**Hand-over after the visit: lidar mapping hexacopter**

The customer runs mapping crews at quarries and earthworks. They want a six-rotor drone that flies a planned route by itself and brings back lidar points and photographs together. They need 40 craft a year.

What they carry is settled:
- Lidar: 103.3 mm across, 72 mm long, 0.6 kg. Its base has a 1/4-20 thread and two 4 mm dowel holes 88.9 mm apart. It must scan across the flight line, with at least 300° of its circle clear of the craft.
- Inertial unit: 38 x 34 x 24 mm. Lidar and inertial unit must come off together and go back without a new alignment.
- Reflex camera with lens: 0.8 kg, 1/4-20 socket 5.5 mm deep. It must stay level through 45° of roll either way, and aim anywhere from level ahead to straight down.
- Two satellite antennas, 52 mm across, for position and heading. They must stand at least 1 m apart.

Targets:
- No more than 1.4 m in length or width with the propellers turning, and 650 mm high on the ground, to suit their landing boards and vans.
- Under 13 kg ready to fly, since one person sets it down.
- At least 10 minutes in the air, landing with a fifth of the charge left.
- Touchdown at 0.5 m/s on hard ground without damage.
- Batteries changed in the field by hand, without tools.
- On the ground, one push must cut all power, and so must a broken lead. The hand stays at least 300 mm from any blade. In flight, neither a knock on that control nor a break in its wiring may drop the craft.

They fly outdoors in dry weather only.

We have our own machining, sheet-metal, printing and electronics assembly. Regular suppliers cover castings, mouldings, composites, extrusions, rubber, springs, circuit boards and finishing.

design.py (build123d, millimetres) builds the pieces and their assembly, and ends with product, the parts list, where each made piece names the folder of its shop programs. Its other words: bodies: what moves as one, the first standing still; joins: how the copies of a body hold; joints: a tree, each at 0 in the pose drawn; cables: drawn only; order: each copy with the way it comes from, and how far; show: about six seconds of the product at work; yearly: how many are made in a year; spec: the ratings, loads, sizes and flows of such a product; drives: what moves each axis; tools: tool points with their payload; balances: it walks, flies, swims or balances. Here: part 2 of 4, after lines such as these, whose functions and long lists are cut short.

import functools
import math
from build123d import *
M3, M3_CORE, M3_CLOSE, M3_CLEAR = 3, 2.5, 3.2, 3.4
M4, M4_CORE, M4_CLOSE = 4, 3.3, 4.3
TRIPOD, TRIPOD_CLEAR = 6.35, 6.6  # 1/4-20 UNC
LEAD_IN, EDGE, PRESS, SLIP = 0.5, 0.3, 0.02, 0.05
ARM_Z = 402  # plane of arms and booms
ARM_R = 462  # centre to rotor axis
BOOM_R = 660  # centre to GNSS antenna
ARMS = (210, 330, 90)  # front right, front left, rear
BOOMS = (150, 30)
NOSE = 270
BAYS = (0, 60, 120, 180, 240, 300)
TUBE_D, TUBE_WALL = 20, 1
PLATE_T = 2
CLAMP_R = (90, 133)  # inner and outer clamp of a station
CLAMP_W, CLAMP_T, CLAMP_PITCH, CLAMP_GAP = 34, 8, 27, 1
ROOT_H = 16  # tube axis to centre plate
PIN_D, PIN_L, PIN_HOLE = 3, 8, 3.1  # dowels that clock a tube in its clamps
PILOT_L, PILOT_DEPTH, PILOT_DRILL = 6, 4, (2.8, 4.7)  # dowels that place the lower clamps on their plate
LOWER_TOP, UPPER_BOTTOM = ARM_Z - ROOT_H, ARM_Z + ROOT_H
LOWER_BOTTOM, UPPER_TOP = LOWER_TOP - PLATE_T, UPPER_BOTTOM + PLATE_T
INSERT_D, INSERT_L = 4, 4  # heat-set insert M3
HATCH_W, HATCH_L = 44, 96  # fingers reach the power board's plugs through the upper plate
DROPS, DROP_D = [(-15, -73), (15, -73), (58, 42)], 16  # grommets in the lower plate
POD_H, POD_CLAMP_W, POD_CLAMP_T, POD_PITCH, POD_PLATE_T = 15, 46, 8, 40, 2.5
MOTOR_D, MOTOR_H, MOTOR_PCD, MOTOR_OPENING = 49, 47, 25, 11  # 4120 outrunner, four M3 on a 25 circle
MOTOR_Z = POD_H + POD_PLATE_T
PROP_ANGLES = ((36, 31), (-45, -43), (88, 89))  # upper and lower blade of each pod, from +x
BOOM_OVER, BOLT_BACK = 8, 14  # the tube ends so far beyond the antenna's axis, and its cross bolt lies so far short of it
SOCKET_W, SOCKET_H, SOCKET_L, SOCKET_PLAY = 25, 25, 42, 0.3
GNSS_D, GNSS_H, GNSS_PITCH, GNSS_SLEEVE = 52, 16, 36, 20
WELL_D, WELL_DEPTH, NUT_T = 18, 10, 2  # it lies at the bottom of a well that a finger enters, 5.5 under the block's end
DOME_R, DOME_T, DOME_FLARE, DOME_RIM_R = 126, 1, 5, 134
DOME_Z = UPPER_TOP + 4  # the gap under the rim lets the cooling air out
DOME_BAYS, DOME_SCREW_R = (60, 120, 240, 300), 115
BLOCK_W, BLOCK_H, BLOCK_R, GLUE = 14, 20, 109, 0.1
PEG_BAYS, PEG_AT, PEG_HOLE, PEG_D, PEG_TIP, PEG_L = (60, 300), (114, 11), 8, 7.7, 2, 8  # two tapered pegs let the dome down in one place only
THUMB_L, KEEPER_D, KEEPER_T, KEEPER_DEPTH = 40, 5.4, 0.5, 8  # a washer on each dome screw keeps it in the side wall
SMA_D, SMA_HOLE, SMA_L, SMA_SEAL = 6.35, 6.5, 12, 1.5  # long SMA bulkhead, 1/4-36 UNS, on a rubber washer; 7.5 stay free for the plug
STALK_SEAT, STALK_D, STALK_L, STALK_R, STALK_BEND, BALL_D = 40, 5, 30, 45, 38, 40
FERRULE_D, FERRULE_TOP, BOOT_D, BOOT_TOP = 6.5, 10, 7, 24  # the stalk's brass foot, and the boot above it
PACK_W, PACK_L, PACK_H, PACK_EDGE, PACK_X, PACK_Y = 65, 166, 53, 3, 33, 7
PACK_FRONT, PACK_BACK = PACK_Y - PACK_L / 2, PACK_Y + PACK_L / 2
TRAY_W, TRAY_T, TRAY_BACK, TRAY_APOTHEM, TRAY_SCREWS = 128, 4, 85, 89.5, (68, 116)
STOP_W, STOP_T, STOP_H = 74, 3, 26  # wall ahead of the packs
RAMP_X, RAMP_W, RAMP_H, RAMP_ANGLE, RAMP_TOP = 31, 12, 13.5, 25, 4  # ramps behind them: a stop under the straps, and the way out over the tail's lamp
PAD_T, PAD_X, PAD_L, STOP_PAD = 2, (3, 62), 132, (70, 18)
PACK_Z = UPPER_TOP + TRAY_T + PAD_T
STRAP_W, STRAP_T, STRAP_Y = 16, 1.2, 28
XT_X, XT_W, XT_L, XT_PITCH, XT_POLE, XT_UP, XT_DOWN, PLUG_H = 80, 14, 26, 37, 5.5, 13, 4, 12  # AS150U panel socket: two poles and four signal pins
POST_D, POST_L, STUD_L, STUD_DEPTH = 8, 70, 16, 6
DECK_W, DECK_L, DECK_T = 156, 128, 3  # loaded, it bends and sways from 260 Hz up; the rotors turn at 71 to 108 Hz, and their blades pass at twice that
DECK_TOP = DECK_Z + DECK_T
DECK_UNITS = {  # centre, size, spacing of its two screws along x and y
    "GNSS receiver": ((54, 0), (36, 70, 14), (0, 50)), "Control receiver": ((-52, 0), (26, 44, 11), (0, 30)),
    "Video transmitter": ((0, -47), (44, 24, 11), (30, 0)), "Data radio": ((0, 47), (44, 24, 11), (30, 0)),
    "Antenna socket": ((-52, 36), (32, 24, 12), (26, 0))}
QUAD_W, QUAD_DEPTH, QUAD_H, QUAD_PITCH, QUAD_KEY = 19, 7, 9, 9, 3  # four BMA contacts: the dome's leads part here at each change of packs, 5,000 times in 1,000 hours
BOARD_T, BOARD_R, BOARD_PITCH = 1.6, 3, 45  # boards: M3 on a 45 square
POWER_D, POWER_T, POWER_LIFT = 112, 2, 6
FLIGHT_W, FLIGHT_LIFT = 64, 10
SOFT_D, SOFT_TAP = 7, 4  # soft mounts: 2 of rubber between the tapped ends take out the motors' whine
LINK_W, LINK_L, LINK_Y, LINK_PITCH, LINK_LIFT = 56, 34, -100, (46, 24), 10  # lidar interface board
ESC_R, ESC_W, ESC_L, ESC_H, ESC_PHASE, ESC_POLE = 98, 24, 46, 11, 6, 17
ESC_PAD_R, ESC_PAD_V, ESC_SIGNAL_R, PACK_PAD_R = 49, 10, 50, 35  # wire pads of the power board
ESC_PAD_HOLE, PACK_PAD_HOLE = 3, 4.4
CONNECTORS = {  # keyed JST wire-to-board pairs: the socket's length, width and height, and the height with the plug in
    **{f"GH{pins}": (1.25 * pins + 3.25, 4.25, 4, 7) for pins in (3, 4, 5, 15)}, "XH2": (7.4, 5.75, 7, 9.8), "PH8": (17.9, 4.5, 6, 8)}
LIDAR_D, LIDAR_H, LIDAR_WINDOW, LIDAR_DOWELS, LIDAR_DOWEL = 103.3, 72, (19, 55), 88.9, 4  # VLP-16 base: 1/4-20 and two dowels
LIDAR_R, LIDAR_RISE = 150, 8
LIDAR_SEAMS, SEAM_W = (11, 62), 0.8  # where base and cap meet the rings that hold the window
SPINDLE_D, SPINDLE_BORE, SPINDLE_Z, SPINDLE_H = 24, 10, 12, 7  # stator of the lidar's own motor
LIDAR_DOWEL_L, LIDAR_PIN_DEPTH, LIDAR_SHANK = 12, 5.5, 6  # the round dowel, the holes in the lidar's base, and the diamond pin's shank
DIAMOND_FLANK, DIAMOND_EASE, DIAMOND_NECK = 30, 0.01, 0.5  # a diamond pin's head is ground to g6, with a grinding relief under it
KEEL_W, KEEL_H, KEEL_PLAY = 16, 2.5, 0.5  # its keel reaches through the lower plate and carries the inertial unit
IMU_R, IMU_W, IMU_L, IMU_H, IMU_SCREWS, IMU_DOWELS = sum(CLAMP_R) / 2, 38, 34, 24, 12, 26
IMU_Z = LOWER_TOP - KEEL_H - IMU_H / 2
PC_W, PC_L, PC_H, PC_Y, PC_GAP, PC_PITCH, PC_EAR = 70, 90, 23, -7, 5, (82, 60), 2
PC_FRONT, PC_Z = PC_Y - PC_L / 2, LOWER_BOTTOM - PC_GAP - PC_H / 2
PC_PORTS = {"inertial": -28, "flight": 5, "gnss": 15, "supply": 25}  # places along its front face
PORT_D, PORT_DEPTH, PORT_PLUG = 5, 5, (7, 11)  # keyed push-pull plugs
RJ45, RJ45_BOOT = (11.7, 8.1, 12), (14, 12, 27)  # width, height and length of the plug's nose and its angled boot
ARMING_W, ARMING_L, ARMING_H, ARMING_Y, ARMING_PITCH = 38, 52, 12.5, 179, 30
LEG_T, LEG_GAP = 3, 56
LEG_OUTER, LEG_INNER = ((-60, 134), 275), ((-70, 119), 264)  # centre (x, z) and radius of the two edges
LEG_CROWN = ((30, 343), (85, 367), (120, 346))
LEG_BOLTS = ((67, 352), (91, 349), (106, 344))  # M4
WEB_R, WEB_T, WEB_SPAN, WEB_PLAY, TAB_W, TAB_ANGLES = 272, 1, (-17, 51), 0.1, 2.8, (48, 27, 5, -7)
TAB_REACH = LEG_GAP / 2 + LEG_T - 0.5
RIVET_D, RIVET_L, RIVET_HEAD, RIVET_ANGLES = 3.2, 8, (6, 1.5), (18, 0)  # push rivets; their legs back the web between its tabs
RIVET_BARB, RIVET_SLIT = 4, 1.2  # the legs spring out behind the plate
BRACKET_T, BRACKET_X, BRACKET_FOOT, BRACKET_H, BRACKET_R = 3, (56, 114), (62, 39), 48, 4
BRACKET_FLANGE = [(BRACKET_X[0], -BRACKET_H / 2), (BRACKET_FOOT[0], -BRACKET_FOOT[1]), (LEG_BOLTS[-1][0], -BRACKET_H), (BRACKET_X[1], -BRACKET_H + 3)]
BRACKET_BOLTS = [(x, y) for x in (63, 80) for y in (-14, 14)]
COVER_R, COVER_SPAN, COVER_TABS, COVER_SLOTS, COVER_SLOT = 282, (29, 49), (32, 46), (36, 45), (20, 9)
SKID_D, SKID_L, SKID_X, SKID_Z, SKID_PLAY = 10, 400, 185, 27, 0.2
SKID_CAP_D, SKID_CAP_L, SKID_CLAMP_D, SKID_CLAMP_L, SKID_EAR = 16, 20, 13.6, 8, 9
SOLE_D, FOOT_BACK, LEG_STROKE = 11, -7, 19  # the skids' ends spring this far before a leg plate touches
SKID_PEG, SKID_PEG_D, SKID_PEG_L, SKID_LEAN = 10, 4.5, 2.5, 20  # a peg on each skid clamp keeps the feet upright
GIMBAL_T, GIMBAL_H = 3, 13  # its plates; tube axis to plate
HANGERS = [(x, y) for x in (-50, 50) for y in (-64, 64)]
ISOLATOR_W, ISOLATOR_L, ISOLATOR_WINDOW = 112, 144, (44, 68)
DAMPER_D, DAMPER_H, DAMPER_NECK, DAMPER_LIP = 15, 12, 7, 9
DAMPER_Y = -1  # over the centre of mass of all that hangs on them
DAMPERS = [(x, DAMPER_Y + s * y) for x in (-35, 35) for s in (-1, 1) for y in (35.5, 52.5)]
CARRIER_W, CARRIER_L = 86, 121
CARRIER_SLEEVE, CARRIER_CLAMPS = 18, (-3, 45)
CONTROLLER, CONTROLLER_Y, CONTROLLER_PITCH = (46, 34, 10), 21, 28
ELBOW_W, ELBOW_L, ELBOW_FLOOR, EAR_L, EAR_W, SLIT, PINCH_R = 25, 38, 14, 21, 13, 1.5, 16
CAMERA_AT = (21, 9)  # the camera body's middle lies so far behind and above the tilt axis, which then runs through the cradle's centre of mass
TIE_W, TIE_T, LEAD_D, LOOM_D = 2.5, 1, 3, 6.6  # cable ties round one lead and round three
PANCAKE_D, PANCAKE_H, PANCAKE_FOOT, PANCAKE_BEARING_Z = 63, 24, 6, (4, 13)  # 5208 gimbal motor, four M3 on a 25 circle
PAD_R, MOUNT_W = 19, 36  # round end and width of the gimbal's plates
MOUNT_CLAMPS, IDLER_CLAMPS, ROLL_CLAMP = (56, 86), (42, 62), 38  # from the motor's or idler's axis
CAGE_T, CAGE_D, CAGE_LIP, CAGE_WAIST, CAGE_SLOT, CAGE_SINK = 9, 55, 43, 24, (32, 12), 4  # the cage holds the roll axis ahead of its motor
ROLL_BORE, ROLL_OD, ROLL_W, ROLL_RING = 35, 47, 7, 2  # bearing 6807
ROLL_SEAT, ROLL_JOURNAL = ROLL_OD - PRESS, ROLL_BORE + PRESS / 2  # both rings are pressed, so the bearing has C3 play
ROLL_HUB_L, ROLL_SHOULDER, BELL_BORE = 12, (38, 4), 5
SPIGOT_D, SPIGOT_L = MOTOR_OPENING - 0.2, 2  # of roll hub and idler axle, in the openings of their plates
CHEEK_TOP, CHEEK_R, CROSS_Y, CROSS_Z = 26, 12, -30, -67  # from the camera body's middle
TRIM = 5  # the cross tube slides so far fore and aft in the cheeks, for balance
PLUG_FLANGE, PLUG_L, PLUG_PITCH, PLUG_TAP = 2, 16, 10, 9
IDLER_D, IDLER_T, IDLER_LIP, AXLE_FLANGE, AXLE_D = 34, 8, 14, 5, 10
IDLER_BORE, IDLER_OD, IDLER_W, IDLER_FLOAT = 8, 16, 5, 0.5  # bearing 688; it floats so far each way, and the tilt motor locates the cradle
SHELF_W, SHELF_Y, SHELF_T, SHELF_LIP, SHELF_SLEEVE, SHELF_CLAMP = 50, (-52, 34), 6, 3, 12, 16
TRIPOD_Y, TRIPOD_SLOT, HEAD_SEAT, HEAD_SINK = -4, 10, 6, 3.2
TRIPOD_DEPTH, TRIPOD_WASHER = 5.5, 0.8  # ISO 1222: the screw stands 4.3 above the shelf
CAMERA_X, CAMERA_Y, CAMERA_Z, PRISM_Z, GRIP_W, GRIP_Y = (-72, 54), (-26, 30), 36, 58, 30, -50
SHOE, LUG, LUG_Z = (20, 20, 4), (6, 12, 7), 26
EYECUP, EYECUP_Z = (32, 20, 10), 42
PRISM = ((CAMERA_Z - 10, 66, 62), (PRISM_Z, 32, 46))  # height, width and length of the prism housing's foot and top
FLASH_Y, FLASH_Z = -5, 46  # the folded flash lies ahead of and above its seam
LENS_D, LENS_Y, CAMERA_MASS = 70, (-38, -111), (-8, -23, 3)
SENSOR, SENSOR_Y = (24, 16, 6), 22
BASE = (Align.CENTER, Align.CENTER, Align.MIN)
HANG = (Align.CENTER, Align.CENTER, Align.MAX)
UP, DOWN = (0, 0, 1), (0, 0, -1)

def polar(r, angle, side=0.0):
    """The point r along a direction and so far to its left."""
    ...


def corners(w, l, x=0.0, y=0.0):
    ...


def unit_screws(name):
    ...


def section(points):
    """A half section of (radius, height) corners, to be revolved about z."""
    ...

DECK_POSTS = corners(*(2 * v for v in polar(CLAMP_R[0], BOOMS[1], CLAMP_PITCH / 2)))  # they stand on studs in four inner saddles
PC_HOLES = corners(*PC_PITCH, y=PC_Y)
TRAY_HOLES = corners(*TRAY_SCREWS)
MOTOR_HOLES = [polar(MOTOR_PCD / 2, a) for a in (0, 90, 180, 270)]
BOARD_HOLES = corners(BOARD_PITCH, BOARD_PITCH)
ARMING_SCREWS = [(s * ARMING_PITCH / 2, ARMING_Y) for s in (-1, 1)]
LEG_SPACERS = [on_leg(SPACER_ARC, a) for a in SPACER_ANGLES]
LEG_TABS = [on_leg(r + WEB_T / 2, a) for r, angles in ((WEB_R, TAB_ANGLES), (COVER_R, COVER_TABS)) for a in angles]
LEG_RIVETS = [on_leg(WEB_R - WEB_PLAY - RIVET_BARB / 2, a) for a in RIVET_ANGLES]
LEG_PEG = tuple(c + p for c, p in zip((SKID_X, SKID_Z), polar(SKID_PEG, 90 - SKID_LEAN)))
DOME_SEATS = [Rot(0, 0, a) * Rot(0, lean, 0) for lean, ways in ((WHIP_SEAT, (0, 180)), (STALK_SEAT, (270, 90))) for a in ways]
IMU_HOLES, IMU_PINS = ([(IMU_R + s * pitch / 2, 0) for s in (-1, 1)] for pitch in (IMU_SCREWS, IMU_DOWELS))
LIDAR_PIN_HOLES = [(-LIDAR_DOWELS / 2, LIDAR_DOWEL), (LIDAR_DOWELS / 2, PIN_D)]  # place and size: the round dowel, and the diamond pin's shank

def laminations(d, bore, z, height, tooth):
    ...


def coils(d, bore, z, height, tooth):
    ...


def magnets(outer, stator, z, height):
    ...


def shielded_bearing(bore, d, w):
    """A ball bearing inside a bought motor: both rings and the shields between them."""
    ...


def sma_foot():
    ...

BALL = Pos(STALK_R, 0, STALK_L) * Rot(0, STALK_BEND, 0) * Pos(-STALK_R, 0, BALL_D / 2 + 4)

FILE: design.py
def make_antenna_foot():
    """The brass connector of a cloverleaf antenna, crimped onto its stalk."""
    with BuildPart() as foot:
        add(sma_foot())
        Cylinder(FERRULE_D / 2, FERRULE_TOP, align=BASE)
    return foot.part


def make_cloverleaf_antenna():
    with BuildPart() as antenna:
        revolve(section([(0, FERRULE_TOP), (BOOT_D / 2, FERRULE_TOP), (BOOT_D / 2, BOOT_TOP - 4), (STALK_D / 2, BOOT_TOP), (STALK_D / 2, STALK_L), (0, STALK_L)]), Axis.Z)
        with BuildSketch(Plane.XY.offset(STALK_L)):
            Circle(STALK_D / 2)
        revolve(axis=Axis((STALK_R, 0, STALK_L), (0, 1, 0)), revolution_arc=STALK_BEND)
        with Locations(BALL):
            Cylinder(STALK_D / 2, BALL_D / 2 + 4, align=HANG)
            with PolarLocations(8.5, 3), Locations((0, 0, -3)):
                Torus(8, 0.6, rotation=(45, 0, 0))  # three skewed lobes
    return antenna.part


def make_antenna_ball():
    with BuildPart() as ball:
        Sphere(BALL_D / 2)
        Sphere(BALL_D / 2 - 0.8, mode=Mode.SUBTRACT)
        Cylinder(STALK_D / 2, BALL_D, align=HANG, mode=Mode.SUBTRACT)
    return ball.part


def panel_nut(flats, d):
    with BuildPart() as nut:
        with BuildSketch():
            RegularPolygon(flats / 2, 6, major_radius=False)
            Circle(d / 2, mode=Mode.SUBTRACT)
        extrude(amount=-NUT_T)
    return nut.part


# ======== Supply and electronics

def make_deck():
    with BuildPart() as deck:
        with BuildSketch():
            RectangleRounded(DECK_W, DECK_L, 7)
            RectangleRounded(32, 32, 5, mode=Mode.SUBTRACT)
            with Locations(*corners(94, 98)):
                SlotOverall(30, 14, mode=Mode.SUBTRACT)
            with Locations(*DECK_POSTS, *BOARD_HOLES, *[p for name in DECK_UNITS for p in unit_screws(name)]):
                Circle(M3_CLEAR / 2, mode=Mode.SUBTRACT)
        extrude(amount=DECK_T)
    return deck.part


def make_battery_tray():
    """A floor under the straps, a wall ahead of the packs and two ramps behind them."""
    wall, seat = PACK_FRONT - PAD_T, TRAY_T + PAD_T
    crest = PACK_BACK + (RAMP_H - seat) / math.tan(math.radians(RAMP_ANGLE))
    toe = PACK_BACK - PAD_T / math.tan(math.radians(RAMP_ANGLE))
    with BuildPart() as tray:
        with BuildSketch() as floor:
            with Locations((0, wall - STOP_T)):
                Rectangle(TRAY_W, TRAY_BACK - wall + STOP_T, align=(Align.CENTER, Align.MIN))
            RegularPolygon(TRAY_APOTHEM, 6, major_radius=False, rotation=30, mode=Mode.INTERSECT)
            fillet(floor.vertices(), 2)
            RectangleRounded(HATCH_W, HATCH_L, 10, mode=Mode.SUBTRACT)
            with Locations(*TRAY_HOLES):
                Circle(INSERT_D / 2, mode=Mode.SUBTRACT)
        extrude(amount=TRAY_T)
        with BuildSketch():
            with Locations((0, wall - STOP_T / 2)):
                RectangleRounded(STOP_W, STOP_T, 1)
        extrude(amount=STOP_H)
        with BuildSketch(*[Plane.YZ.offset(s * RAMP_X) for s in (-1, 1)]):
            Polygon((PAD_L / 2, 0), (crest + RAMP_TOP, 0), (crest + RAMP_TOP, RAMP_H), (crest, RAMP_H), (toe, TRAY_T), (PAD_L / 2, TRAY_T), align=None)
        extrude(amount=RAMP_W / 2, both=True)
    return tray.part


def make_battery_pad():
    """Under the left pack; it leaves the hatch free."""
    with BuildPart() as pad:
        with BuildSketch() as outline:
            with Locations((sum(PAD_X) / 2, 0)):
                Rectangle(PAD_X[1] - PAD_X[0], PAD_L)
            Rectangle(HATCH_W, HATCH_L, mode=Mode.SUBTRACT)
            fillet(outline.vertices(), 4)
            with Locations(*TRAY_HOLES[2:]):
                Circle(HEAD_SEAT / 2, mode=Mode.SUBTRACT)
        extrude(amount=PAD_T)
    return pad.part


def make_stop_pad():
    with BuildPart() as pad:
        with BuildSketch():
            RectangleRounded(*STOP_PAD, 4)
        extrude(amount=PAD_T)
    return pad.part


def make_power_board():
    with BuildPart() as board:
        Cylinder(POWER_D / 2, POWER_T, align=BASE)
        with Locations(*BOARD_HOLES):
            Hole(M3_CLOSE / 2)
        with PolarLocations(PACK_PAD_R, 2), GridLocations(0, 2 * XT_POLE, 1, 2):
            Hole(PACK_PAD_HOLE / 2)
        with PolarLocations(ESC_PAD_R, len(BAYS)), GridLocations(0, 2 * ESC_PAD_V, 1, 2):
            Hole(ESC_PAD_HOLE / 2)
    return board.part


def square_board(w, l, holes):
    with BuildPart() as board:
        with BuildSketch():
            RectangleRounded(w, l, BOARD_R)
            with Locations(*holes):
                Circle(M3_CLOSE / 2, mode=Mode.SUBTRACT)
        extrude(amount=BOARD_T)
    return board.part


def make_flight_board():
    return square_board(FLIGHT_W, FLIGHT_W, BOARD_HOLES)


def make_interface_board():
    return square_board(LINK_W, LINK_L, corners(*LINK_PITCH))


def plug_outline(kind):
    length, width = CONNECTORS[kind][:2]
    with BuildSketch() as outline:
        Rectangle(length - 1.4, width - 1.4)
        with Locations((0, -width / 2 + 0.6)):
            Rectangle(1.5, 0.4)  # key
    return outline.sketch


def make_socket(kind):
    length, width, height, _ = CONNECTORS[kind]
    with BuildPart() as socket:
        Box(length, width, height, align=BASE)
        extrude(Pos(0, 0, 1) * plug_outline(kind), height, mode=Mode.SUBTRACT)
    return socket.part


def make_plug(kind):
    length, width, height, top = CONNECTORS[kind]
    with BuildPart() as plug:
        extrude(Pos(0, 0, 1) * plug_outline(kind), top - 1)
        with Locations((0, 0, top)):
            Box(length - 0.4, width - 0.4, 1, align=HANG)  # grip
    return plug.part


def case(size, holes):
    """A bought box that stands on z = 0, with blind M3 holes in its bottom."""
    with BuildPart() as box:
        with BuildSketch():
            RectangleRounded(size[0], size[1], 2.5)
        extrude(amount=size[2])
        chamfer(box.edges().group_by(Axis.Z)[-1], 1)
        if holes:
            with Locations(*holes):
                Cylinder(M3 / 2, 6.5, align=BASE, mode=Mode.SUBTRACT)
    return box.part


def unit_holes(name):
    dx, dy = DECK_UNITS[name][2]
    return [(s * dx / 2, s * dy / 2) for s in (-1, 1)]


def make_deck_unit(name):
    return case(DECK_UNITS[name][1], unit_holes(name))


def quad_nose():
    """The plug's nose, under z = 0. One corner is cut off, so that it enters one way only."""
    with BuildPart() as nose:
        Box(QUAD_W, QUAD_W, QUAD_DEPTH, align=HANG)
        chamfer(nose.edges().filter_by(Axis.Z).group_by(Axis.X)[-1].sort_by(Axis.Y)[-1], QUAD_KEY)
    return nose.part


def make_antenna_socket():
    with BuildPart() as socket:
        add(make_deck_unit("Antenna socket"))
        with Locations((0, 0, DECK_UNITS["Antenna socket"][1][2])):
            add(quad_nose(), mode=Mode.SUBTRACT)
        chamfer(socket.faces().sort_by(Axis.Z)[-1].inner_wires()[0].edges(), LEAD_IN)
    return socket.part


def make_antenna_plug():
    with BuildPart() as plug:
        with BuildSketch():
            RectangleRounded(QUAD_W + 3, QUAD_W + 3, 2)
        extrude(amount=QUAD_H)
        add(quad_nose())
    return plug.part


def make_soft_mount():
    with BuildPart() as mount:
        Cylinder(SOFT_D / 2, FLIGHT_LIFT, align=BASE)
        with Locations(Plane.XY.offset(FLIGHT_LIFT), Plane.XY.reverse()):
            Cylinder(M3 / 2, SOFT_TAP, align=HANG, mode=Mode.SUBTRACT)
    return mount.part


CONTROLLER_HOLES = [(s * CONTROLLER_PITCH / 2, 0) for s in (-1, 1)]
ARMING_HOLES = [(x, 0) for x, _ in ARMING_SCREWS]


def make_gimbal_controller():
    return case(CONTROLLER, CONTROLLER_HOLES)


def make_camera_sensor():
    return case(SENSOR, ())


def make_arming_unit():
    """The lamp that shows whether the rotors are armed, with the compass; both stay clear of the packs' currents here."""
    return case((ARMING_W, ARMING_L, ARMING_H), ARMING_HOLES)


def make_speed_controller():
    """Supply and signal leads leave its -x side; the three phase pads lie on top between two heat sinks."""
    with BuildPart() as esc:
        with BuildSketch():
            RectangleRounded(ESC_W, ESC_L, 2)
        extrude(amount=ESC_H)
        with Locations((0, -ESC_L / 2, ESC_H), (0, ESC_L / 2, ESC_H)), GridLocations(4, 0, 5, 1):
            Box(2, 22, 8, mode=Mode.SUBTRACT)
    return esc.part


def make_battery():
    with BuildPart() as pack:
        with BuildSketch(Plane.XZ):
            RectangleRounded(PACK_W, PACK_H, PACK_EDGE, align=(Align.CENTER, Align.MIN))
        extrude(amount=PACK_L / 2, both=True)
    return pack.part


def make_battery_strap():
    """A closed loop round both packs and under the upper plate, whose underside is z = 0."""
    w, h = 2 * PACK_X + PACK_W, PACK_Z + PACK_H - UPPER_BOTTOM
    with BuildPart() as strap:
        for grow, mode in ((STRAP_T, Mode.ADD), (0, Mode.SUBTRACT)):
            with BuildSketch(Plane.XZ) as loop:
                with Locations((0, h / 2)):
                    Rectangle(w + 2 * grow, h + 2 * grow)
                fillet(loop.vertices().group_by(Axis.Y)[-1], PACK_EDGE + grow)
            extrude(amount=STRAP_W / 2, both=True, mode=mode)
    return strap.part


def make_battery_socket():
    """Its threaded ears bear on the underside of the upper plate, z = 0."""
    with BuildPart() as socket:
        with BuildSketch(Plane.XY.offset(-XT_DOWN)):
            RectangleRounded(XT_W, XT_L, 2)
        extrude(amount=XT_DOWN + PLATE_T + XT_UP)
        with BuildSketch():
            SlotOverall(XT_PITCH + 8, 8, rotation=90)
            with GridLocations(0, XT_PITCH, 1, 2):
                Circle(M3 / 2, mode=Mode.SUBTRACT)
        extrude(amount=-4)
        with BuildSketch(Plane.XY.offset(PLATE_T + XT_UP)):
            RectangleRounded(XT_W - 2, XT_L - 2, 1)
        extrude(amount=-8, mode=Mode.SUBTRACT)
    return socket.part


def make_battery_plug():
    with BuildPart() as plug:
        with BuildSketch():
            RectangleRounded(XT_W, XT_L, 2)
        extrude(amount=PLUG_H)
        with BuildSketch():
            RectangleRounded(XT_W - 2, XT_L - 2, 1)
        extrude(amount=-7.5)
    return plug.part


def make_computer():
    """A fanless case under the lower plate, z = 0, screwed from below by its four ears."""
    with BuildPart() as computer:
        with BuildSketch(Plane.XY.offset(-PC_GAP)):
            with Locations((0, PC_Y)):
                RectangleRounded(PC_W, PC_L, 4)
        extrude(amount=-PC_H)
        with Locations((0, PC_Y, -PC_GAP - PC_H)), GridLocations(6, 0, 10, 1):
            Box(3, PC_L, 6, mode=Mode.SUBTRACT)
        with BuildSketch(Plane.XY.offset(-LINK_LIFT)):
            with Locations((0, PC_Y)), GridLocations(0, PC_PITCH[1], 1, 2):
                SlotCenterToCenter(PC_PITCH[0], 10)
            with Locations(*PC_HOLES):
                Circle(M3_CLEAR / 2, mode=Mode.SUBTRACT)
        extrude(amount=-PC_EAR)
        with Locations(Plane.XZ.offset(-PC_FRONT)), Locations((0, PC_Z - LOWER_BOTTOM)):
            with Locations(*[(x, 0) for x in PC_PORTS.values()]):
                Cylinder(PORT_D / 2, PORT_DEPTH, align=HANG, mode=Mode.SUBTRACT)
            with Locations((DROPS[0][0], 0)):
                Box(*RJ45, align=HANG, mode=Mode.SUBTRACT)
    return computer.part


def make_inertial_unit():
    """It hangs from z = 0 on two screws and two pins, and has a port in each side."""
    with BuildPart() as unit:
        with BuildSketch():
            with Locations((IMU_R, 0)):
                RectangleRounded(IMU_L, IMU_W, 3)
        extrude(amount=-IMU_H)
        chamfer(unit.edges().group_by(Axis.Z)[0], 1)
        with Locations(*IMU_HOLES):
            Hole(M3_CLOSE / 2)
        with Locations(*IMU_PINS):
            Cylinder((PIN_D + PRESS) / 2, PILOT_DEPTH, align=HANG, mode=Mode.SUBTRACT)
        with Locations((IMU_R, 0, -IMU_H / 2)), GridLocations(0, IMU_W - PORT_DEPTH, 1, 2):
            Cylinder(PORT_D / 2, PORT_DEPTH, rotation=(90, 0, 0), mode=Mode.SUBTRACT)
    return unit.part


def make_port_plug():
    with BuildPart() as plug:
        Cylinder(PORT_PLUG[0] / 2, PORT_PLUG[1], align=BASE)
        chamfer(plug.edges().sort_by(Axis.Z)[-1], 1.5)
        Cylinder(PORT_D / 2, PORT_DEPTH, align=HANG)
    return plug.part


def make_ethernet_plug():
    with BuildPart() as plug:
        Box(*RJ45_BOOT, align=BASE)
        fillet(plug.edges().group_by(Axis.Z)[-1], 2)
        Box(*RJ45, align=HANG)
    return plug.part


# ======== Lidar

def lidar_seam(z):
    r = LIDAR_D / 2
    return section([(r - SEAM_W, z), (r, z - SEAM_W / 2), (r, z + SEAM_W / 2)])


def make_lidar_base():
    r, top = LIDAR_D / 2, LIDAR_WINDOW[0]
    with BuildPart() as base:
        revolve(section([(0, 0), (r - 1, 0), (r, 1), (r, top - 1), (r - 1, top), (r - 4, top), (r - 4, 9), (7, 9), (7, SPINDLE_Z), (SPINDLE_BORE / 2, SPINDLE_Z),
                         (SPINDLE_BORE / 2, 34), (0, 34)]), Axis.Z)
        revolve(lidar_seam(LIDAR_SEAMS[0]), Axis.Z, mode=Mode.SUBTRACT)
        Cylinder(TRIPOD / 2, 7, align=BASE, mode=Mode.SUBTRACT)
        with GridLocations(LIDAR_DOWELS, 0, 2, 1):
            Cylinder(LIDAR_DOWEL / 2 + 0.03, LIDAR_PIN_DEPTH, align=BASE, mode=Mode.SUBTRACT)
    return base.part


def make_lidar_window():
    r, (low, high) = LIDAR_D / 2 - 1, LIDAR_WINDOW
    with BuildPart() as window:
        revolve(section([(r - 2, low), (r, low), (r, high), (r - 2, high)]), Axis.Z)
    return window.part


def make_lidar_cap():
    r, low = LIDAR_D / 2, LIDAR_WINDOW[1]
    with BuildPart() as cap:
        revolve(section([(r - 4, low), (r - 1, low), (r, low + 1), (r, LIDAR_H), (0, LIDAR_H), (0, LIDAR_H - 3), (r - 4, LIDAR_H - 3)]), Axis.Z)
        fillet(cap.edges().filter_by(GeomType.CIRCLE).sort_by(Axis.Z)[-1], 1.5)
        revolve(lidar_seam(LIDAR_SEAMS[1]), Axis.Z, mode=Mode.SUBTRACT)
    return cap.part


def make_lidar_stator():
    return laminations(SPINDLE_D, SPINDLE_BORE, SPINDLE_Z, SPINDLE_H, 1.8)


def make_lidar_magnets():
    return magnets(SPINDLE_D + 6, SPINDLE_D, SPINDLE_Z, SPINDLE_H)


def make_lidar_head():
    """The turntable and the block of sixteen emitters and receivers behind two lenses."""
    with BuildPart() as head:
        revolve(section([(15, 11), (18, 11), (18, 20), (44, 20), (44, 23), (9, 23), (9, 36), (0, 36), (0, 34.05), (5.03, 34.05), (5.03, 20), (15, 20)]), Axis.Z)
        with Locations((23, 0, 23)):
            Box(24, 52, 30, align=BASE)
        with Locations(Plane.YZ.offset(35)), Locations((-13, 38), (13, 38)):
            Cylinder(11, 4, align=BASE)
        with Locations((-26, 0, 23)):
            Box(14, 44, 34, align=BASE)
    return head.part


# ======== Legs and skids

def make_leg_plate():
    """Drawn flat: x is the distance from the craft's centre, y the height above the floor."""
    with BuildPart() as plate:
        with BuildSketch() as outline:
            with Locations(LEG_OUTER[0]):
                Circle(LEG_OUTER[1])
            with Locations(LEG_INNER[0]):
                Circle(LEG_INNER[1], mode=Mode.SUBTRACT)
            Polygon((30, LEG_STROKE), (300, LEG_STROKE), (300, LEG_CROWN[2][1]), *LEG_CROWN[::-1], align=None, mode=Mode.INTERSECT)
            fillet(outline.vertices().group_by(Axis.Y)[0], 5)
            fillet([v for v in outline.vertices() if v.Y > LEG_CROWN[0][1] and v.X > LEG_BOLTS[0][0]], 14)
            fillet(outline.vertices().sort_by(Axis.X)[0], 2)
            with Locations(*LEG_SPACERS, *LEG_TABS):
                Circle(M3_CLEAR / 2, mode=Mode.SUBTRACT)
            with Locations(*LEG_BOLTS):
                Circle(M4_CLOSE / 2, mode=Mode.SUBTRACT)
            with Locations(*LEG_RIVETS):
                Circle(RIVET_D / 2, mode=Mode.SUBTRACT)
            with Locations(LEG_PEG):
                Circle((SKID_PEG_D + SKID_PLAY) / 2, mode=Mode.SUBTRACT)
            with Locations((SKID_X, SKID_Z)):
                Circle((SKID_D + SKID_PLAY) / 2, mode=Mode.SUBTRACT)
        extrude(amount=LEG_T)
    return plate.part


def leg_strip(radius, span, tabs, slots=()):
    """A strip rolled about z; its tabs stand in holes of both leg plates."""
    tab = math.degrees(TAB_W / (radius + WEB_T / 2))
    arcs = [(*span, LEG_GAP / 2 - WEB_PLAY), *[(a - tab / 2, a + tab / 2, TAB_REACH) for a in tabs]]
    with BuildPart() as strip:
        for start, end, half in arcs:
            with BuildSketch(Plane.XZ.rotated((0, 0, start))):
                with Locations((radius + WEB_T / 2, 0)):
                    Rectangle(WEB_T, 2 * half)
            revolve(axis=Axis.Z, revolution_arc=end - start)
        for angle in slots:
            with BuildSketch(Plane.YZ.rotated((0, 0, angle)).offset(radius)):
                SlotOverall(*COVER_SLOT)
            extrude(amount=3 * WEB_T, both=True, mode=Mode.SUBTRACT)
    return strip.part


def make_leg_web():
    return leg_strip(WEB_R, WEB_SPAN, TAB_ANGLES)


def make_leg_cover():
    return leg_strip(COVER_R, COVER_SPAN, COVER_TABS, COVER_SLOTS)


def make_web_rivet():
    shank, barb, grip = RIVET_D / 2 - WEB_PLAY, RIVET_BARB / 2, LEG_T + WEB_PLAY
    with BuildPart() as rivet:
        revolve(section([(0, 0), (shank, 0), (shank, -grip), (barb, -grip), (barb, -grip - 1.5), (shank - LEAD_IN, -RIVET_L), (0, -RIVET_L)]), Axis.Z)
        Box(RIVET_BARB, RIVET_SLIT, RIVET_L, align=HANG, mode=Mode.SUBTRACT)
        Cylinder(RIVET_HEAD[0] / 2, RIVET_HEAD[1], align=BASE)
        fillet(rivet.edges().sort_by(Axis.Z)[-1], 1)
    return rivet.part


def make_leg_bracket():
    """A channel under the lower plate, z = 0; the leg plates are bolted to its flanges."""
    depth, bend = BRACKET_H, 2 * BRACKET_T
    with BuildPart() as bracket:
        for inset, mode in ((0, Mode.ADD), (BRACKET_T, Mode.SUBTRACT)):
            with BuildSketch(Plane.YZ.offset(BRACKET_X[0])):
                with Locations((0, -depth)):
                    RectangleRounded(LEG_GAP - 2 * inset, 2 * (depth - inset), bend - inset)
            extrude(amount=BRACKET_X[1] - BRACKET_X[0], mode=mode)
        with BuildSketch(Plane.XZ) as flange:
            Polygon((BRACKET_X[0], 0), *BRACKET_FLANGE, (BRACKET_X[1], 0), align=None)
            fillet([v for v in flange.vertices() if v.Y < -1], BRACKET_R)
            with Locations(*[(x, z - LOWER_BOTTOM) for x, z in LEG_BOLTS]):
                Circle(M4_CLOSE / 2, mode=Mode.SUBTRACT)
        extrude(amount=LEG_GAP, both=True, mode=Mode.INTERSECT)
        with Locations(*BRACKET_BOLTS):
            Hole(M3_CLEAR / 2)
    return bracket.part


def make_skid_clamp():
    """A slit collar about z; a screw across its ears draws it shut. Its peg stands in the leg plate."""
    with BuildPart() as clamp:
        with BuildSketch():
            Circle(SKID_CLAMP_D / 2)
            RectangleRounded(SKID_EAR, SKID_EAR + 3.5, 1.5, align=(Align.CENTER, Align.MIN))
            Circle(SKID_D / 2 + 0.05, mode=Mode.SUBTRACT)
        extrude(amount=SKID_CLAMP_L)
        with Locations((0, SKID_PEG)):
            Cylinder(SKID_PEG_D / 2, SKID_PEG_L, align=HANG)
        Box(1, 2 * SKID_EAR, 2 * SKID_CLAMP_L, align=(Align.CENTER, Align.MIN, Align.CENTER), mode=Mode.SUBTRACT)
        with Locations(Plane.YZ), Locations((SKID_EAR, SKID_CLAMP_L / 2)):
            Hole(M3_CLEAR / 2)
    return clamp.part


def make_skid_cap():
    """The tube's end lies at z = 0, and the foot points along x."""
    r, end = SKID_CAP_D / 2, 3
    with BuildPart() as cap:
        with Locations(Plane.YZ), Locations((0, FOOT_BACK)):
            Cone(r - 0.5, SOLE_D / 2, SKID_Z, align=BASE)
        fillet(cap.edges().sort_by(Axis.X)[-1], 1.5)
        revolve(section([(0, end - SKID_CAP_L), (r - 1, end - SKID_CAP_L), (r, end + 1 - SKID_CAP_L), (r, 1), (r - 2, end), (0, end)]), Axis.Z)
        Cylinder(SKID_D / 2 + SLIP, SKID_CAP_L, align=HANG, mode=Mode.SUBTRACT)
    return cap.part


# ======== Gimbal

CARRIER_BOLTS = [(s * CLAMP_PITCH / 2, y) for y in CARRIER_CLAMPS for s in (-1, 1)]
SHELF_BOLTS = corners(2 * SHELF_CLAMP, CLAMP_PITCH, y=CROSS_Y)
PLUG_HOLES = [(s * PLUG_PITCH / 2, 0) for s in (-1, 1)]


def make_isolator_plate():
    """Hangs from the frame. The dampers stand on it, so that the gimbal's weight squeezes them."""
    with BuildPart() as plate:
        with BuildSketch():
            RectangleRounded(ISOLATOR_W, ISOLATOR_L, 6)
            with Locations((0, sum(CARRIER_CLAMPS) / 2)):
                RectangleRounded(*ISOLATOR_WINDOW, 5, mode=Mode.SUBTRACT)
            with Locations((0, -42)):
                RectangleRounded(ISOLATOR_WINDOW[0], 36, 5, mode=Mode.SUBTRACT)
            with Locations(*DAMPERS):
                Circle(DAMPER_NECK / 2, mode=Mode.SUBTRACT)
            with Locations(*HANGERS):
                Circle(M3_CLEAR / 2, mode=Mode.SUBTRACT)
        extrude(amount=PLATE_T)
    return plate.part


def make_carrier_plate():
    with BuildPart() as plate:
        with BuildSketch():
            with Locations((0, DAMPER_Y)):
                RectangleRounded(CARRIER_W, CARRIER_L, 8)
            with Locations((0, -32)):
                RectangleRounded(40, 30, 5, mode=Mode.SUBTRACT)
            with Locations(*DAMPERS):
                Circle(DAMPER_NECK / 2, mode=Mode.SUBTRACT)
            with Locations(*CARRIER_BOLTS, *[(x, CONTROLLER_Y) for x, _ in CONTROLLER_HOLES]):
                Circle(M3_CLEAR / 2, mode=Mode.SUBTRACT)
        extrude(amount=PLATE_T)
    return plate.part


def make_damper():
    """A hollow ball between two necks, whose lips snap behind the plates."""
    neck, lip, h = DAMPER_NECK / 2, DAMPER_LIP / 2, DAMPER_H / 2
    half = [(2, 0), (DAMPER_D / 2, 0), (DAMPER_D / 2 - 0.6, h / 2), (lip + 1, h), (neck, h), (neck, h + PLATE_T), (lip, h + PLATE_T), (neck - 0.3, h + PLATE_T + 2), (2, h + PLATE_T + 2)]
    with BuildPart() as damper:
        revolve(section(half), Axis.Z)
        mirror(about=Plane.XY)
        Sphere(h - 0.8, mode=Mode.SUBTRACT)
    return damper.part

def make_tube_cap():
    """A ribbed rubber plug; the tube's end lies at z = 0."""
    head, deep, skin, bore = 3, 11, 1.2, TUBE_D / 2 - TUBE_WALL
    with BuildPart() as cap:
        Cylinder(TUBE_D / 2, head, align=BASE)
        fillet(cap.edges().sort_by(Axis.Z)[-1], 0.4 * head)
        Cylinder(bore - 1.2, deep, align=HANG)
        with Locations(*[(0, 0, -deep * k / 4.6) for k in (1, 2, 3, 4)]):
            Cylinder(bore + 0.3, 0.9, align=BASE)  # the ribs fold back in the bore
        Cylinder(bore - 1.2 - skin, deep, align=HANG, mode=Mode.SUBTRACT)
    return cap.part


def cable_tie(bundle):
    """Drawn tight round a tube along z and the leads that lie on its +x side."""
    reach = (TUBE_D + bundle) / 2
    lean = math.degrees(math.acos((TUBE_D - bundle) / 2 / reach))
    with BuildPart() as tie:
        with Locations((0, TUBE_D / 2, 0)):
            Box(5, 3.6, 4.7, align=(Align.CENTER, Align.MIN, Align.CENTER))  # head
        for grow, mode in ((TIE_T, Mode.ADD), (0, Mode.SUBTRACT)):
            (a, b), (c, d) = polar(TUBE_D / 2 + grow, lean), polar(bundle / 2 + grow, lean)
            with BuildSketch():
                with BuildLine():
                    ThreePointArc((a, b), (-TUBE_D / 2 - grow, 0), (a, -b))
                    Line((a, -b), (reach + c, -d))
                    ThreePointArc((reach + c, -d), (reach + bundle / 2 + grow, 0), (reach + c, d))
                    Line((reach + c, d), (a, b))
                make_face()
            extrude(amount=TIE_W / 2, both=True, mode=mode)
    return tie.part


def make_cable_tie():
    return cable_tie(LEAD_D)


def make_loom_tie():
    return cable_tie(LOOM_D)


def make_elbow():
    """One tube slides through along z and is pinched; the next is bonded into the socket along x, in a jig that sets the yoke's width."""
    with BuildPart() as elbow:
        with BuildSketch() as outline:
            Circle(ELBOW_W / 2)
            Rectangle(ELBOW_L, ELBOW_W, align=(Align.MIN, Align.CENTER))
            Rectangle(EAR_L, EAR_W, align=(Align.MAX, Align.CENTER))
            fillet([v for v in outline.vertices() if -EAR_L + 1 < v.X < -1], 4.5)
            Circle((TUBE_D + SLIP) / 2, mode=Mode.SUBTRACT)
        extrude(amount=ELBOW_W / 2, both=True)
        chamfer(elbow.edges().filter_by(GeomType.CIRCLE).filter_by(lambda e: abs(e.radius - (TUBE_D + SLIP) / 2) < 0.01), LEAD_IN)
        Box(2 * EAR_L, SLIT, ELBOW_W, align=(Align.MAX, Align.CENTER, Align.CENTER), mode=Mode.SUBTRACT)
        with Locations(Plane.YZ.offset(ELBOW_FLOOR)):
            Cylinder(TUBE_D / 2 + GLUE, ELBOW_L, align=BASE, mode=Mode.SUBTRACT)
        chamfer(elbow.edges().filter_by(GeomType.CIRCLE).sort_by(Axis.X)[-1], LEAD_IN)
        with Locations(Plane.XZ), Locations((-PINCH_R, 0)):
            Cylinder(M3 / 2, EAR_W, align=BASE, mode=Mode.SUBTRACT)
            Cylinder(M3_CLOSE / 2, EAR_W, align=HANG, mode=Mode.SUBTRACT)
    return elbow.part


def mount_plate(clamps, opening):
    """A plate with a motor's hole pattern at the origin, and tube clamps at these places along x."""
    start, end = min(min(clamps) - CLAMP_T, -PAD_R), max(clamps) + CLAMP_T
    with BuildPart() as plate:
        with BuildSketch() as outline:
            with Locations(((start + end) / 2, 0)):
                Rectangle(end - start, MOUNT_W)
            fillet(outline.vertices().group_by(Axis.X)[0], 4 if min(clamps) < 0 else MOUNT_W / 2 - 1)
            fillet(outline.vertices().group_by(Axis.X)[-1], 4)
            Circle(opening / 2, mode=Mode.SUBTRACT)
            with Locations(*MOTOR_HOLES, *[(x, s * CLAMP_PITCH / 2) for x in clamps for s in (-1, 1)]):
                Circle(M3_CLEAR / 2, mode=Mode.SUBTRACT)
        extrude(amount=GIMBAL_T)
    return plate.part


def make_gimbal_motor_plate():
    return mount_plate(MOUNT_CLAMPS, MOTOR_OPENING)


def make_roll_plate():
    return mount_plate((-ROLL_CLAMP, ROLL_CLAMP), MOTOR_OPENING)


CAGE_BOLTS = [(x, s * CLAMP_PITCH / 2) for x in MOUNT_CLAMPS for s in (-1, 1)]


def make_roll_cage():
    """It lies on the post's clamps at z = 0, opposite the motor's plate. The yoke's weight then loads both in their planes."""
    start, end = MOUNT_CLAMPS[0] - CLAMP_T, MOUNT_CLAMPS[1] + CLAMP_T
    with BuildPart() as cage:
        with BuildSketch() as outline:
            Circle(CAGE_D / 2)
            Rectangle(start, CAGE_WAIST, align=(Align.MIN, Align.CENTER))  # the roll plate's screw heads swing past here
            with Locations((start, 0)):
                Rectangle(end - start, MOUNT_W, align=(Align.MIN, Align.CENTER))
            fillet([v for v in outline.vertices() if abs(abs(v.Y) - CAGE_WAIST / 2) < 0.01], 4.5)
            fillet([v for v in outline.vertices() if abs(v.Y) > MOUNT_W / 2 - 0.01 and v.X > start - 1], 1)
            with Locations((CAGE_SLOT[0], 0)):
                SlotOverall(MOUNT_CLAMPS[1] - CAGE_SLOT[0], CAGE_SLOT[1], align=(Align.MIN, Align.CENTER), mode=Mode.SUBTRACT)
            Circle(CAGE_LIP / 2, mode=Mode.SUBTRACT)
        extrude(amount=CAGE_T)
        with Locations((0, 0, CAGE_T)):
            Cylinder(ROLL_SEAT / 2, ROLL_W, align=HANG, mode=Mode.SUBTRACT)
            Cone(ROLL_SEAT / 2, ROLL_SEAT / 2 + LEAD_IN, LEAD_IN, align=HANG, mode=Mode.SUBTRACT)
            with Locations(*CAGE_BOLTS):
                CounterBoreHole(M3_CLEAR / 2, HEAD_SEAT / 2, CAGE_SINK)
    return cage.part


def make_roll_hub():
    """It lies on the roll motor's bell at z = 0 and runs in the cage's bearing. One spigot centres it on the bell, the other centres the roll plate."""
    back, front, r, (shoulder, step) = (BELL_BORE - SLIP) / 2, SPIGOT_D / 2, ROLL_JOURNAL / 2, ROLL_SHOULDER
    end = ROLL_HUB_L + SPIGOT_L
    with BuildPart() as hub:
        revolve(section([(0, -SPIGOT_L), (back - EDGE, -SPIGOT_L), (back, EDGE - SPIGOT_L), (back, 0), (shoulder / 2, 0), (shoulder / 2, step), (r, step), (r, ROLL_HUB_L - LEAD_IN),
                         (r - LEAD_IN, ROLL_HUB_L), (front, ROLL_HUB_L), (front, end - EDGE), (front - EDGE, end), (0, end)]), Axis.Z)
        with Locations(*MOTOR_HOLES):
            Hole(M3_CLOSE / 2)
    return hub.part


def make_idler_plate():
    return mount_plate(IDLER_CLAMPS, IDLER_LIP)


def make_cradle_cheek():
    """Drawn flat about the tilt axis: x runs aft, y up."""
    x, y = CAMERA_AT
    foot = (x + CROSS_Y, y + CROSS_Z)
    with BuildPart() as cheek:
        with BuildSketch() as outline:
            Circle(PAD_R)
            SlotCenterPoint((x, y + CHEEK_TOP / 2), CAMERA_AT, 2 * CHEEK_R)
            SlotCenterPoint((x + CROSS_Y / 2, y + CROSS_Z / 2), CAMERA_AT, 2 * CHEEK_R)
            fillet([v for v in outline.vertices() if abs(math.hypot(v.X, v.Y) - PAD_R) < 0.01 and abs(v.Y) > 1], 6)
            with Locations(foot):
                SlotCenterToCenter(2 * TRIM, 2 * CHEEK_R)
                SlotCenterToCenter(PLUG_PITCH + 2 * TRIM, M3_CLOSE, mode=Mode.SUBTRACT)
            Circle(MOTOR_OPENING / 2, mode=Mode.SUBTRACT)
            with Locations(*MOTOR_HOLES):
                Circle(M3_CLEAR / 2, mode=Mode.SUBTRACT)
        extrude(amount=GIMBAL_T)
    return cheek.part


def make_tube_plug():
    """Bonded into the cross tube; its face, z = 0, is screwed to a cheek."""
    r, end = TUBE_D / 2 - TUBE_WALL - GLUE, PLUG_FLANGE + PLUG_L
    with BuildPart() as plug:
        revolve(section([(0, 0), (TUBE_D / 2, 0), (TUBE_D / 2, PLUG_FLANGE), (r, PLUG_FLANGE), (r, end - LEAD_IN), (r - LEAD_IN, end), (0, end)]), Axis.Z)
        with Locations(*PLUG_HOLES):
            Hole(M3_CORE / 2)
            Cylinder(M3 / 2, PLUG_TAP, align=BASE, mode=Mode.SUBTRACT)
    return plug.part


def make_idler_housing():
    """The bearing's outer ring floats between its lip and the idler plate at z = 0."""
    r, seat, depth = IDLER_D / 2, IDLER_OD / 2, IDLER_W + 2 * IDLER_FLOAT
    with BuildPart() as housing:
        revolve(section([(seat + EDGE, 0), (r - LEAD_IN, 0), (r, LEAD_IN), (r, IDLER_T), (IDLER_LIP / 2, IDLER_T), (IDLER_LIP / 2, depth), (seat, depth), (seat, EDGE)]), Axis.Z)
        with Locations(*MOTOR_HOLES):
            Hole(M3 / 2)
    return housing.part


AXLE_FACE = PANCAKE_H - IDLER_FLOAT
AXLE_SHOULDER, AXLE_END, AXLE_TAP = AXLE_FACE - IDLER_W, AXLE_FACE - 0.1, 9


def make_idler_axle():
    """Its flange, z = 0, is screwed to the right cheek over a spigot; a screw in its end draws the bearing's inner ring against the shoulder."""
    r, j, spigot = IDLER_D / 2, IDLER_BORE / 2, SPIGOT_D / 2
    with BuildPart() as axle:
        revolve(section([(0, -SPIGOT_L), (spigot - EDGE, -SPIGOT_L), (spigot, EDGE - SPIGOT_L), (spigot, 0), (r, 0), (r, AXLE_FLANGE - LEAD_IN), (r - LEAD_IN, AXLE_FLANGE),
                         (AXLE_D / 2, AXLE_FLANGE), (AXLE_D / 2, AXLE_SHOULDER), (j, AXLE_SHOULDER), (j, AXLE_END - EDGE), (j - EDGE, AXLE_END), (0, AXLE_END)]), Axis.Z)
        with Locations((0, 0, AXLE_END)):
            Cylinder(M4_CORE / 2, AXLE_TAP + 3, align=HANG, mode=Mode.SUBTRACT)
            Cylinder(M4 / 2, AXLE_TAP, align=HANG, mode=Mode.SUBTRACT)
        with Locations(*MOTOR_HOLES):
            Hole(M3 / 2)
    return axle.part


def make_camera_shelf():
    """The camera stands on z = 0 with its back against the lip."""
    with BuildPart() as shelf:
        with BuildSketch(Plane.XY.offset(-SHELF_T)):
            with Locations((0, sum(SHELF_Y) / 2)):
                RectangleRounded(SHELF_W, SHELF_Y[1] - SHELF_Y[0], 3)
        extrude(amount=SHELF_T + SHELF_LIP)
        with Locations((0, CAMERA_Y[1], 0)):
            Box(2 * SHELF_W, 4 * SHELF_W, 2 * SHELF_LIP, align=(Align.CENTER, Align.MAX, Align.MIN), mode=Mode.SUBTRACT)
        with BuildSketch():
            with Locations((0, TRIPOD_Y)):
                SlotCenterToCenter(TRIPOD_SLOT, TRIPOD_CLEAR)  # 1/4-20 screw; the camera slides sideways for balance
        extrude(amount=-SHELF_T, mode=Mode.SUBTRACT)
        with Locations(*SHELF_BOLTS):
            CounterBoreHole(M3_CLEAR / 2, HEAD_SEAT / 2, HEAD_SINK)
    return shelf.part


def make_pancake_base():
    r, low, high = PANCAKE_D / 2, *PANCAKE_BEARING_Z
    with BuildPart() as base:
        revolve(section([(8, 0), (r - 0.5, 0), (r, 0.5), (r, PANCAKE_FOOT), (r - 1.5, PANCAKE_FOOT), (r - 1.5, 2), (15.5, 2), (15.5, PANCAKE_FOOT - 0.2), (10, PANCAKE_FOOT - 0.2),
                         (10, high + 5), (8, high + 5), (8, high), (7, high), (7, low + 5), (8, low + 5)]), Axis.Z)
        with Locations(*MOTOR_HOLES):
            Hole(M3 / 2)
    return base.part


def make_pancake_stator():
    return laminations(52, 20, 9, 6, 3.4)


def make_pancake_windings():
    return coils(52, 20, 9, 6, 3.4)


def make_pancake_bearing():
    return shielded_bearing(IDLER_BORE, IDLER_OD, IDLER_W)


def make_pancake_encoder():
    with BuildPart() as encoder:
        revolve(section([(0, 0.3), (8, 0.3), (8, 1.3), (2.5, 1.3), (2.5, 2.1), (0, 2.1)]), Axis.Z)
    return encoder.part


def make_pancake_magnets():
    return magnets(PANCAKE_D - 4, 52, 8, 8)


def make_pancake_bell():
    r, low, high = PANCAKE_D / 2, PANCAKE_BEARING_Z[0] - 0.03, PANCAKE_BEARING_Z[1] + 5.03
    with BuildPart() as bell:
        revolve(section([(BELL_BORE / 2, 2.6), (5, 2.6), (5, low), (4, low), (4, high), (5, high), (5, 18.4), (15.5, 18.4), (15.5, 21), (r - 2, 21), (r - 2, PANCAKE_FOOT + 0.5),
                         (r, PANCAKE_FOOT + 0.5), (r, PANCAKE_H - 2), (r - 1, PANCAKE_H - 1), (PAD_R, PANCAKE_H - 1), (PAD_R, PANCAKE_H), (BELL_BORE / 2, PANCAKE_H)]), Axis.Z)
        with Locations(*MOTOR_HOLES):
            Hole(M3 / 2)
    return bell.part


def make_camera():
    """Drawn about the middle of its body, looking along -y."""
    (left, right), (front, back) = CAMERA_X, CAMERA_Y
    with BuildPart() as camera:
        with BuildSketch(Plane.XY.offset(-CAMERA_Z)) as plan:
            with Locations(((left + right) / 2, (front + back) / 2)):
                Rectangle(right - left, back - front)
            with Locations((left + GRIP_W / 2, (GRIP_Y + front) / 2)):
                Rectangle(GRIP_W, front - GRIP_Y)
            fillet(plan.vertices(), 9)
        extrude(amount=2 * CAMERA_Z)
        fillet(camera.edges().group_by(Axis.Z)[-1], 6)
        for z, w, l in PRISM:  # prism housing
            with BuildSketch(Plane.XY.offset(z)), Locations((0, -2)):
                RectangleRounded(w, l, 6)
        loft()
        with BuildSketch(Plane.YZ):  # seam round the folded flash
            for grow, mode in ((SEAM_W, Mode.ADD), (0, Mode.SUBTRACT)):
                with Locations((FLASH_Y + grow, FLASH_Z - grow)):
                    Rectangle(PRISM_Z, PRISM_Z, align=(Align.MAX, Align.MIN), mode=mode)
        extrude(amount=LENS_D / 2, both=True, mode=Mode.SUBTRACT)
        for z, w, l in PRISM:  # floor of that seam
            with BuildSketch(Plane.XY.offset(min(z, PRISM_Z - SEAM_W))), Locations((0, -2)):
                RectangleRounded(w - 2 * SEAM_W, l - 2 * SEAM_W, 6 - SEAM_W)
        loft()
        with Locations((0, 8, PRISM_Z)):
            Box(*SHOE, align=BASE)  # hot shoe, with its two rails
            with Locations((0, 2, SHOE[2])):
                Box(SHOE[0] - 7, SHOE[1], SHOE[2] / 2, align=HANG, mode=Mode.SUBTRACT)
        with BuildSketch(Plane.XZ.offset(-back - EYECUP[2] / 2)), Locations((0, EYECUP_Z)):  # eyecup
            RectangleRounded(*EYECUP[:2], 5)
        extrude(amount=EYECUP[2] + 2)
        with Locations((0, back + EYECUP[2] / 2, EYECUP_Z)):
            Box(EYECUP[0] / 2, 4, EYECUP[1] / 2, mode=Mode.SUBTRACT)
        with Locations((left, 2, LUG_Z), (right, 2, LUG_Z)):
            Box(*LUG)  # strap lugs
        with Locations((-42, 6, CAMERA_Z)):
            Cylinder(10, 7, align=BASE)  # mode dial
        with Locations((left + GRIP_W / 2, GRIP_Y + 13, CAMERA_Z)):
            Cylinder(5, 2, align=BASE)  # shutter button
        with Locations(Plane.XZ):
            Cylinder(LENS_D / 2 - 1, -LENS_Y[0], align=BASE)  # lens mount
        with Locations((8, back, -3)):
            Box(70, 2, 50, mode=Mode.SUBTRACT)  # screen
        with Locations((0, TRIPOD_Y, -CAMERA_Z)):
            Cylinder(TRIPOD / 2, TRIPOD_DEPTH, align=BASE, mode=Mode.SUBTRACT)
    return camera.part


LENS_L = LENS_Y[0] - LENS_Y[1]


def make_lens():
    r = LENS_D / 2
    with BuildPart() as lens:
        revolve(section([(0, 0), (r - 2, 0), (r - 2, 6), (r - 0.5, 8), (r - 0.5, 14), (r + 0.5, 15), (r + 0.5, 48), (r - 1, 49), (r - 1, 56), (r - 3, 57), (r - 3, 62), (r - 2, 63),
                         (r - 2, LENS_L - 1), (r - 3, LENS_L), (r - 6, LENS_L), (r - 11, LENS_L - 6), (0, LENS_L - 6)]), Axis.Z)
        with Locations((0, 0, 32)), PolarLocations(r + 0.5, 24):
            Box(1.2, 2, 28, mode=Mode.SUBTRACT)  # ribs of the zoom ring
    return lens.part


def make_lens_glass():
    r = LENS_D / 2 - 11
    with BuildPart() as glass:
        with BuildSketch(Plane.XZ):
            with BuildLine():
                Polyline((0, LENS_L - 2), (0, LENS_L - 6), (r, LENS_L - 6))
                RadiusArc((r, LENS_L - 6), (0, LENS_L - 2), -(r * r + 16) / 8)
            make_face()
        revolve(axis=Axis.Z)
    return glass.part


# ======== Standard parts

@functools.cache
def screw(head, d, length):
    """A "button" (ISO 7380) or "cap" (ISO 4762, ASME B18.3) socket screw."""
    dk, k, key = {("button", 3): (5.7, 1.65, 2), ("button", 4): (7.6, 2.2, 2.5), ("cap", 3): (5.5, 3, 2.5), ("cap", 4): (7, 4, 3), ("cap", TRIPOD): (9.5, 6.35, 4.76)}[head, d]
    crown = [(dk / 2, 0.15 * k), (0.42 * dk, 0.55 * k), (0.26 * dk, k)] if head == "button" else [(dk / 2, 0.9 * k), (0.45 * dk, k)]
    with BuildPart() as piece:
        revolve(section([(0, -length), (0.39 * d, -length), (d / 2, 0.12 * d - length), (d / 2, 0), (dk / 2, 0), *crown, (0, k)]), Axis.Z)
        with BuildSketch(Plane.XY.offset(k)):
            RegularPolygon(key / 2, 6, major_radius=False)
        extrude(amount=-0.55 * k, mode=Mode.SUBTRACT)
    return piece.part


@functools.cache
def sleeve(bore, d, length):
    with BuildPart() as piece:
        Cylinder(d / 2, length, align=BASE)
        Hole(bore / 2)
    return piece.part


@functools.cache
def dowel(d, length):
    with BuildPart() as pin:
        Cylinder(d / 2, length, align=BASE)
        chamfer(pin.edges().filter_by(GeomType.CIRCLE), d / 10)
    return pin.part


def diamond_pin(d, length, land, shank):
    """The head stands on z = 0 and is relieved to two lands at +y and -y. It is pressed in with x along the line to the round dowel, so it only sets the angle."""
    r, head, lead = PIN_D / 2, (d - DIAMOND_EASE) / 2, d / 10
    waist = land / 2 + math.sqrt(head ** 2 - (land / 2) ** 2) * math.tan(math.radians(DIAMOND_FLANK))
    tip = waist / math.tan(math.radians(DIAMOND_FLANK))
    with BuildPart() as pin:
        revolve(section([(0, -shank), (r - EDGE, -shank), (r, EDGE - shank), (r, -DIAMOND_NECK), (r - EDGE, -DIAMOND_NECK), (r - EDGE, 0), (head, 0),
                         (head, length - lead), (head - lead, length), (0, length)]), Axis.Z)
        with BuildSketch():
            Circle(d)
            Polygon((waist, 0), (0, tip), (-waist, 0), (0, -tip), align=None, mode=Mode.SUBTRACT)
        extrude(amount=length, mode=Mode.SUBTRACT)
    return pin.part


def lock_nut(d):
    """ISO 10511."""
    flats, hexagon, height = {M3: (5.5, 2.4, 4), M4: (7, 3.2, 5)}[d]
    with BuildPart() as nut:
        with BuildSketch():
            RegularPolygon(flats / 2, 6, major_radius=False)
        extrude(amount=hexagon)
        Cylinder(flats / 2 - 0.15, height, align=BASE)
        Hole(d / 2)
    return nut.part


def make_plain_nut():
    with BuildPart() as nut:
        with BuildSketch():
            RegularPolygon(2.75, 6, major_radius=False)
        extrude(amount=2.4)
        Hole(M3 / 2)
    return nut.part


def make_stud():
    with BuildPart() as stud:
        Cylinder(M3 / 2, STUD_L, align=HANG)
        chamfer(stud.edges().sort_by(Axis.Z)[0], 0.35)
    return stud.part


def make_insert():
    with BuildPart() as insert:
        Cylinder(INSERT_D / 2, INSERT_L, align=HANG)
        Hole(M3 / 2)
    return insert.part


def make_standoff():
    flats, stud, undercut = 5.5, 6, 0.75
    with BuildPart() as standoff:
        Cylinder(0.59 * flats, POWER_LIFT, align=BASE)
        chamfer(standoff.edges().filter_by(GeomType.CIRCLE), 0.08 * flats)
        with BuildSketch():
            RegularPolygon(flats / 2, 6, major_radius=False, rotation=30)
        extrude(amount=POWER_LIFT, mode=Mode.INTERSECT)
        with Locations((0, 0, POWER_LIFT)):
            Cylinder(M3 / 2, 4.5, align=HANG, mode=Mode.SUBTRACT)
        Cylinder((M3 - 0.65) / 2, undercut, align=HANG)
        with Locations((0, 0, -undercut)):
            Cylinder(M3 / 2, stud - undercut, align=HANG)
        chamfer(standoff.edges().group_by(Axis.Z)[0], 0.3)
    return standoff.part


def make_thumb_screw():
    with BuildPart() as piece:
        revolve(section([(0, -THUMB_L), (1.2, -THUMB_L), (M3 / 2, 0.3 - THUMB_L), (M3 / 2, 0), (3, 0), (3, 5), (6, 5), (6, 7.5), (0, 7.5)]), Axis.Z)
        with Locations((0, 0, 6.25)), PolarLocations(6, 16):
            Box(0.7, 0.7, 2.5, rotation=(0, 0, 45), mode=Mode.SUBTRACT)
    return piece.part


# ======== Places

def at(x, y, z, way=UP, across=None):
    """A place whose z points along way."""
    return Location(Plane((x, y, z), x_dir=across, z_dir=way))


def level(points, z, way=UP):
    return [at(x, y, z, way, (1, 0, 0)) for x, y in points]


def within(frames, places):
    return [f * p for f in frames for p in places]


def station(angle):
    return Pos(0, 0, ARM_Z) * Rot(0, 0, angle)


FLIP = Rot(180, 0, 0)
HALF = Location(Plane(origin=(0, 0, 0), x_dir=(0, 1, 0), z_dir=(1, 0, 0)))  # a clamp half above a tube along x
ROOTS = [station(a) for a in (*ARMS, *BOOMS)]
ROOT_CLAMPS = within(ROOTS, [Pos(r, 0, 0) for r in CLAMP_R])
PODS = [station(a) * Pos(ARM_R, 0, 0) for a in ARMS]
POD_SIDES = within(PODS, [Location(), FLIP])  # upper and lower half of each pod
POD_HALVES = within(POD_SIDES, [Pos(s * POD_PITCH / 2, 0, 0) * HALF for s in (-1, 1)])
MOTORS = within(POD_SIDES, [Pos(0, 0, MOTOR_Z)])
ROTORS = [m * Rot(0, 0, way * (blade - a)) for m, a, blade, way in zip(MOTORS, [a for a in ARMS for _ in "ul"], sum(PROP_ANGLES, ()), (1, -1) * 3)]
BOOM_TIPS = [station(a) * Pos(BOOM_R, 0, 0) for a in BOOMS]
SWITCH, SWITCH_NUT = (BOOM_TIPS[1] * at(x, 0, 0, (1, 0, 0), (0, 1, 0)) for x in (SOCKET_L / 2 - WELL_DEPTH, BOOM_OVER))
GNSS_SCREWS = [(0, s * GNSS_PITCH / 2) for s in (-1, 1)]
SIDES = [Location(), Rot(0, 0, 180)]  # left and right
SEATS = within([Pos(0, 0, DOME_Z) * s for s in DOME_SEATS], [Pos(0, 0, math.sqrt(DOME_R ** 2 - (SMA_HOLE / 2) ** 2) + 0.85 * SMA_SEAL)])
LIDAR = at(0, -LIDAR_R, ARM_Z + LIDAR_RISE, (0, -1, 0), (1, 0, 0))
KEEL = station(NOSE) * Pos(0, 0, -ROOT_H - KEEL_H)
LIDAR_PINS = within([LIDAR], [Pos(x, 0, 0) for x, _ in LIDAR_PIN_HOLES])
KEEL_PINS = within([KEEL], level(IMU_PINS, 0, DOWN))
PORTS = {**{name: at(x, PC_FRONT, PC_Z, (0, -1, 0), (1, 0, 0)) for name, x in PC_PORTS.items()},  # of the computer, then of the inertial unit
         **{name: at(s * IMU_W / 2, -IMU_R, IMU_Z, (s, 0, 0), UP) for name, s in (("data", -1), ("sync", 1))}}
ETHERNET = at(DROPS[0][0], PC_FRONT, PC_Z, (0, -1, 0), (1, 0, 0))
QUAD = Pos(*DECK_UNITS["Antenna socket"][0], DECK_TOP + DECK_UNITS["Antenna socket"][1][2])
BLOCK_BAYS = [a for a in DOME_BAYS if a not in PEG_BAYS]
LEG_FACE = LEG_GAP / 2 + LEG_T
UPRIGHT = Rot(90, 0, 0)  # stands a flat leg piece up
LEG_PLATES = [side * Pos(0, y, 0) * UPRIGHT for side, ys in zip(SIDES, ((-LEG_GAP / 2, LEG_FACE), (LEG_FACE, -LEG_GAP / 2))) for y in ys]  # front, rear
SKID_CLAMPS = within(SIDES, [at(SKID_X, s * LEG_FACE, SKID_Z, (0, s, 0), (-s, 0, 0)) * Rot(0, 0, s * SKID_LEAN) for s in (-1, 1)])
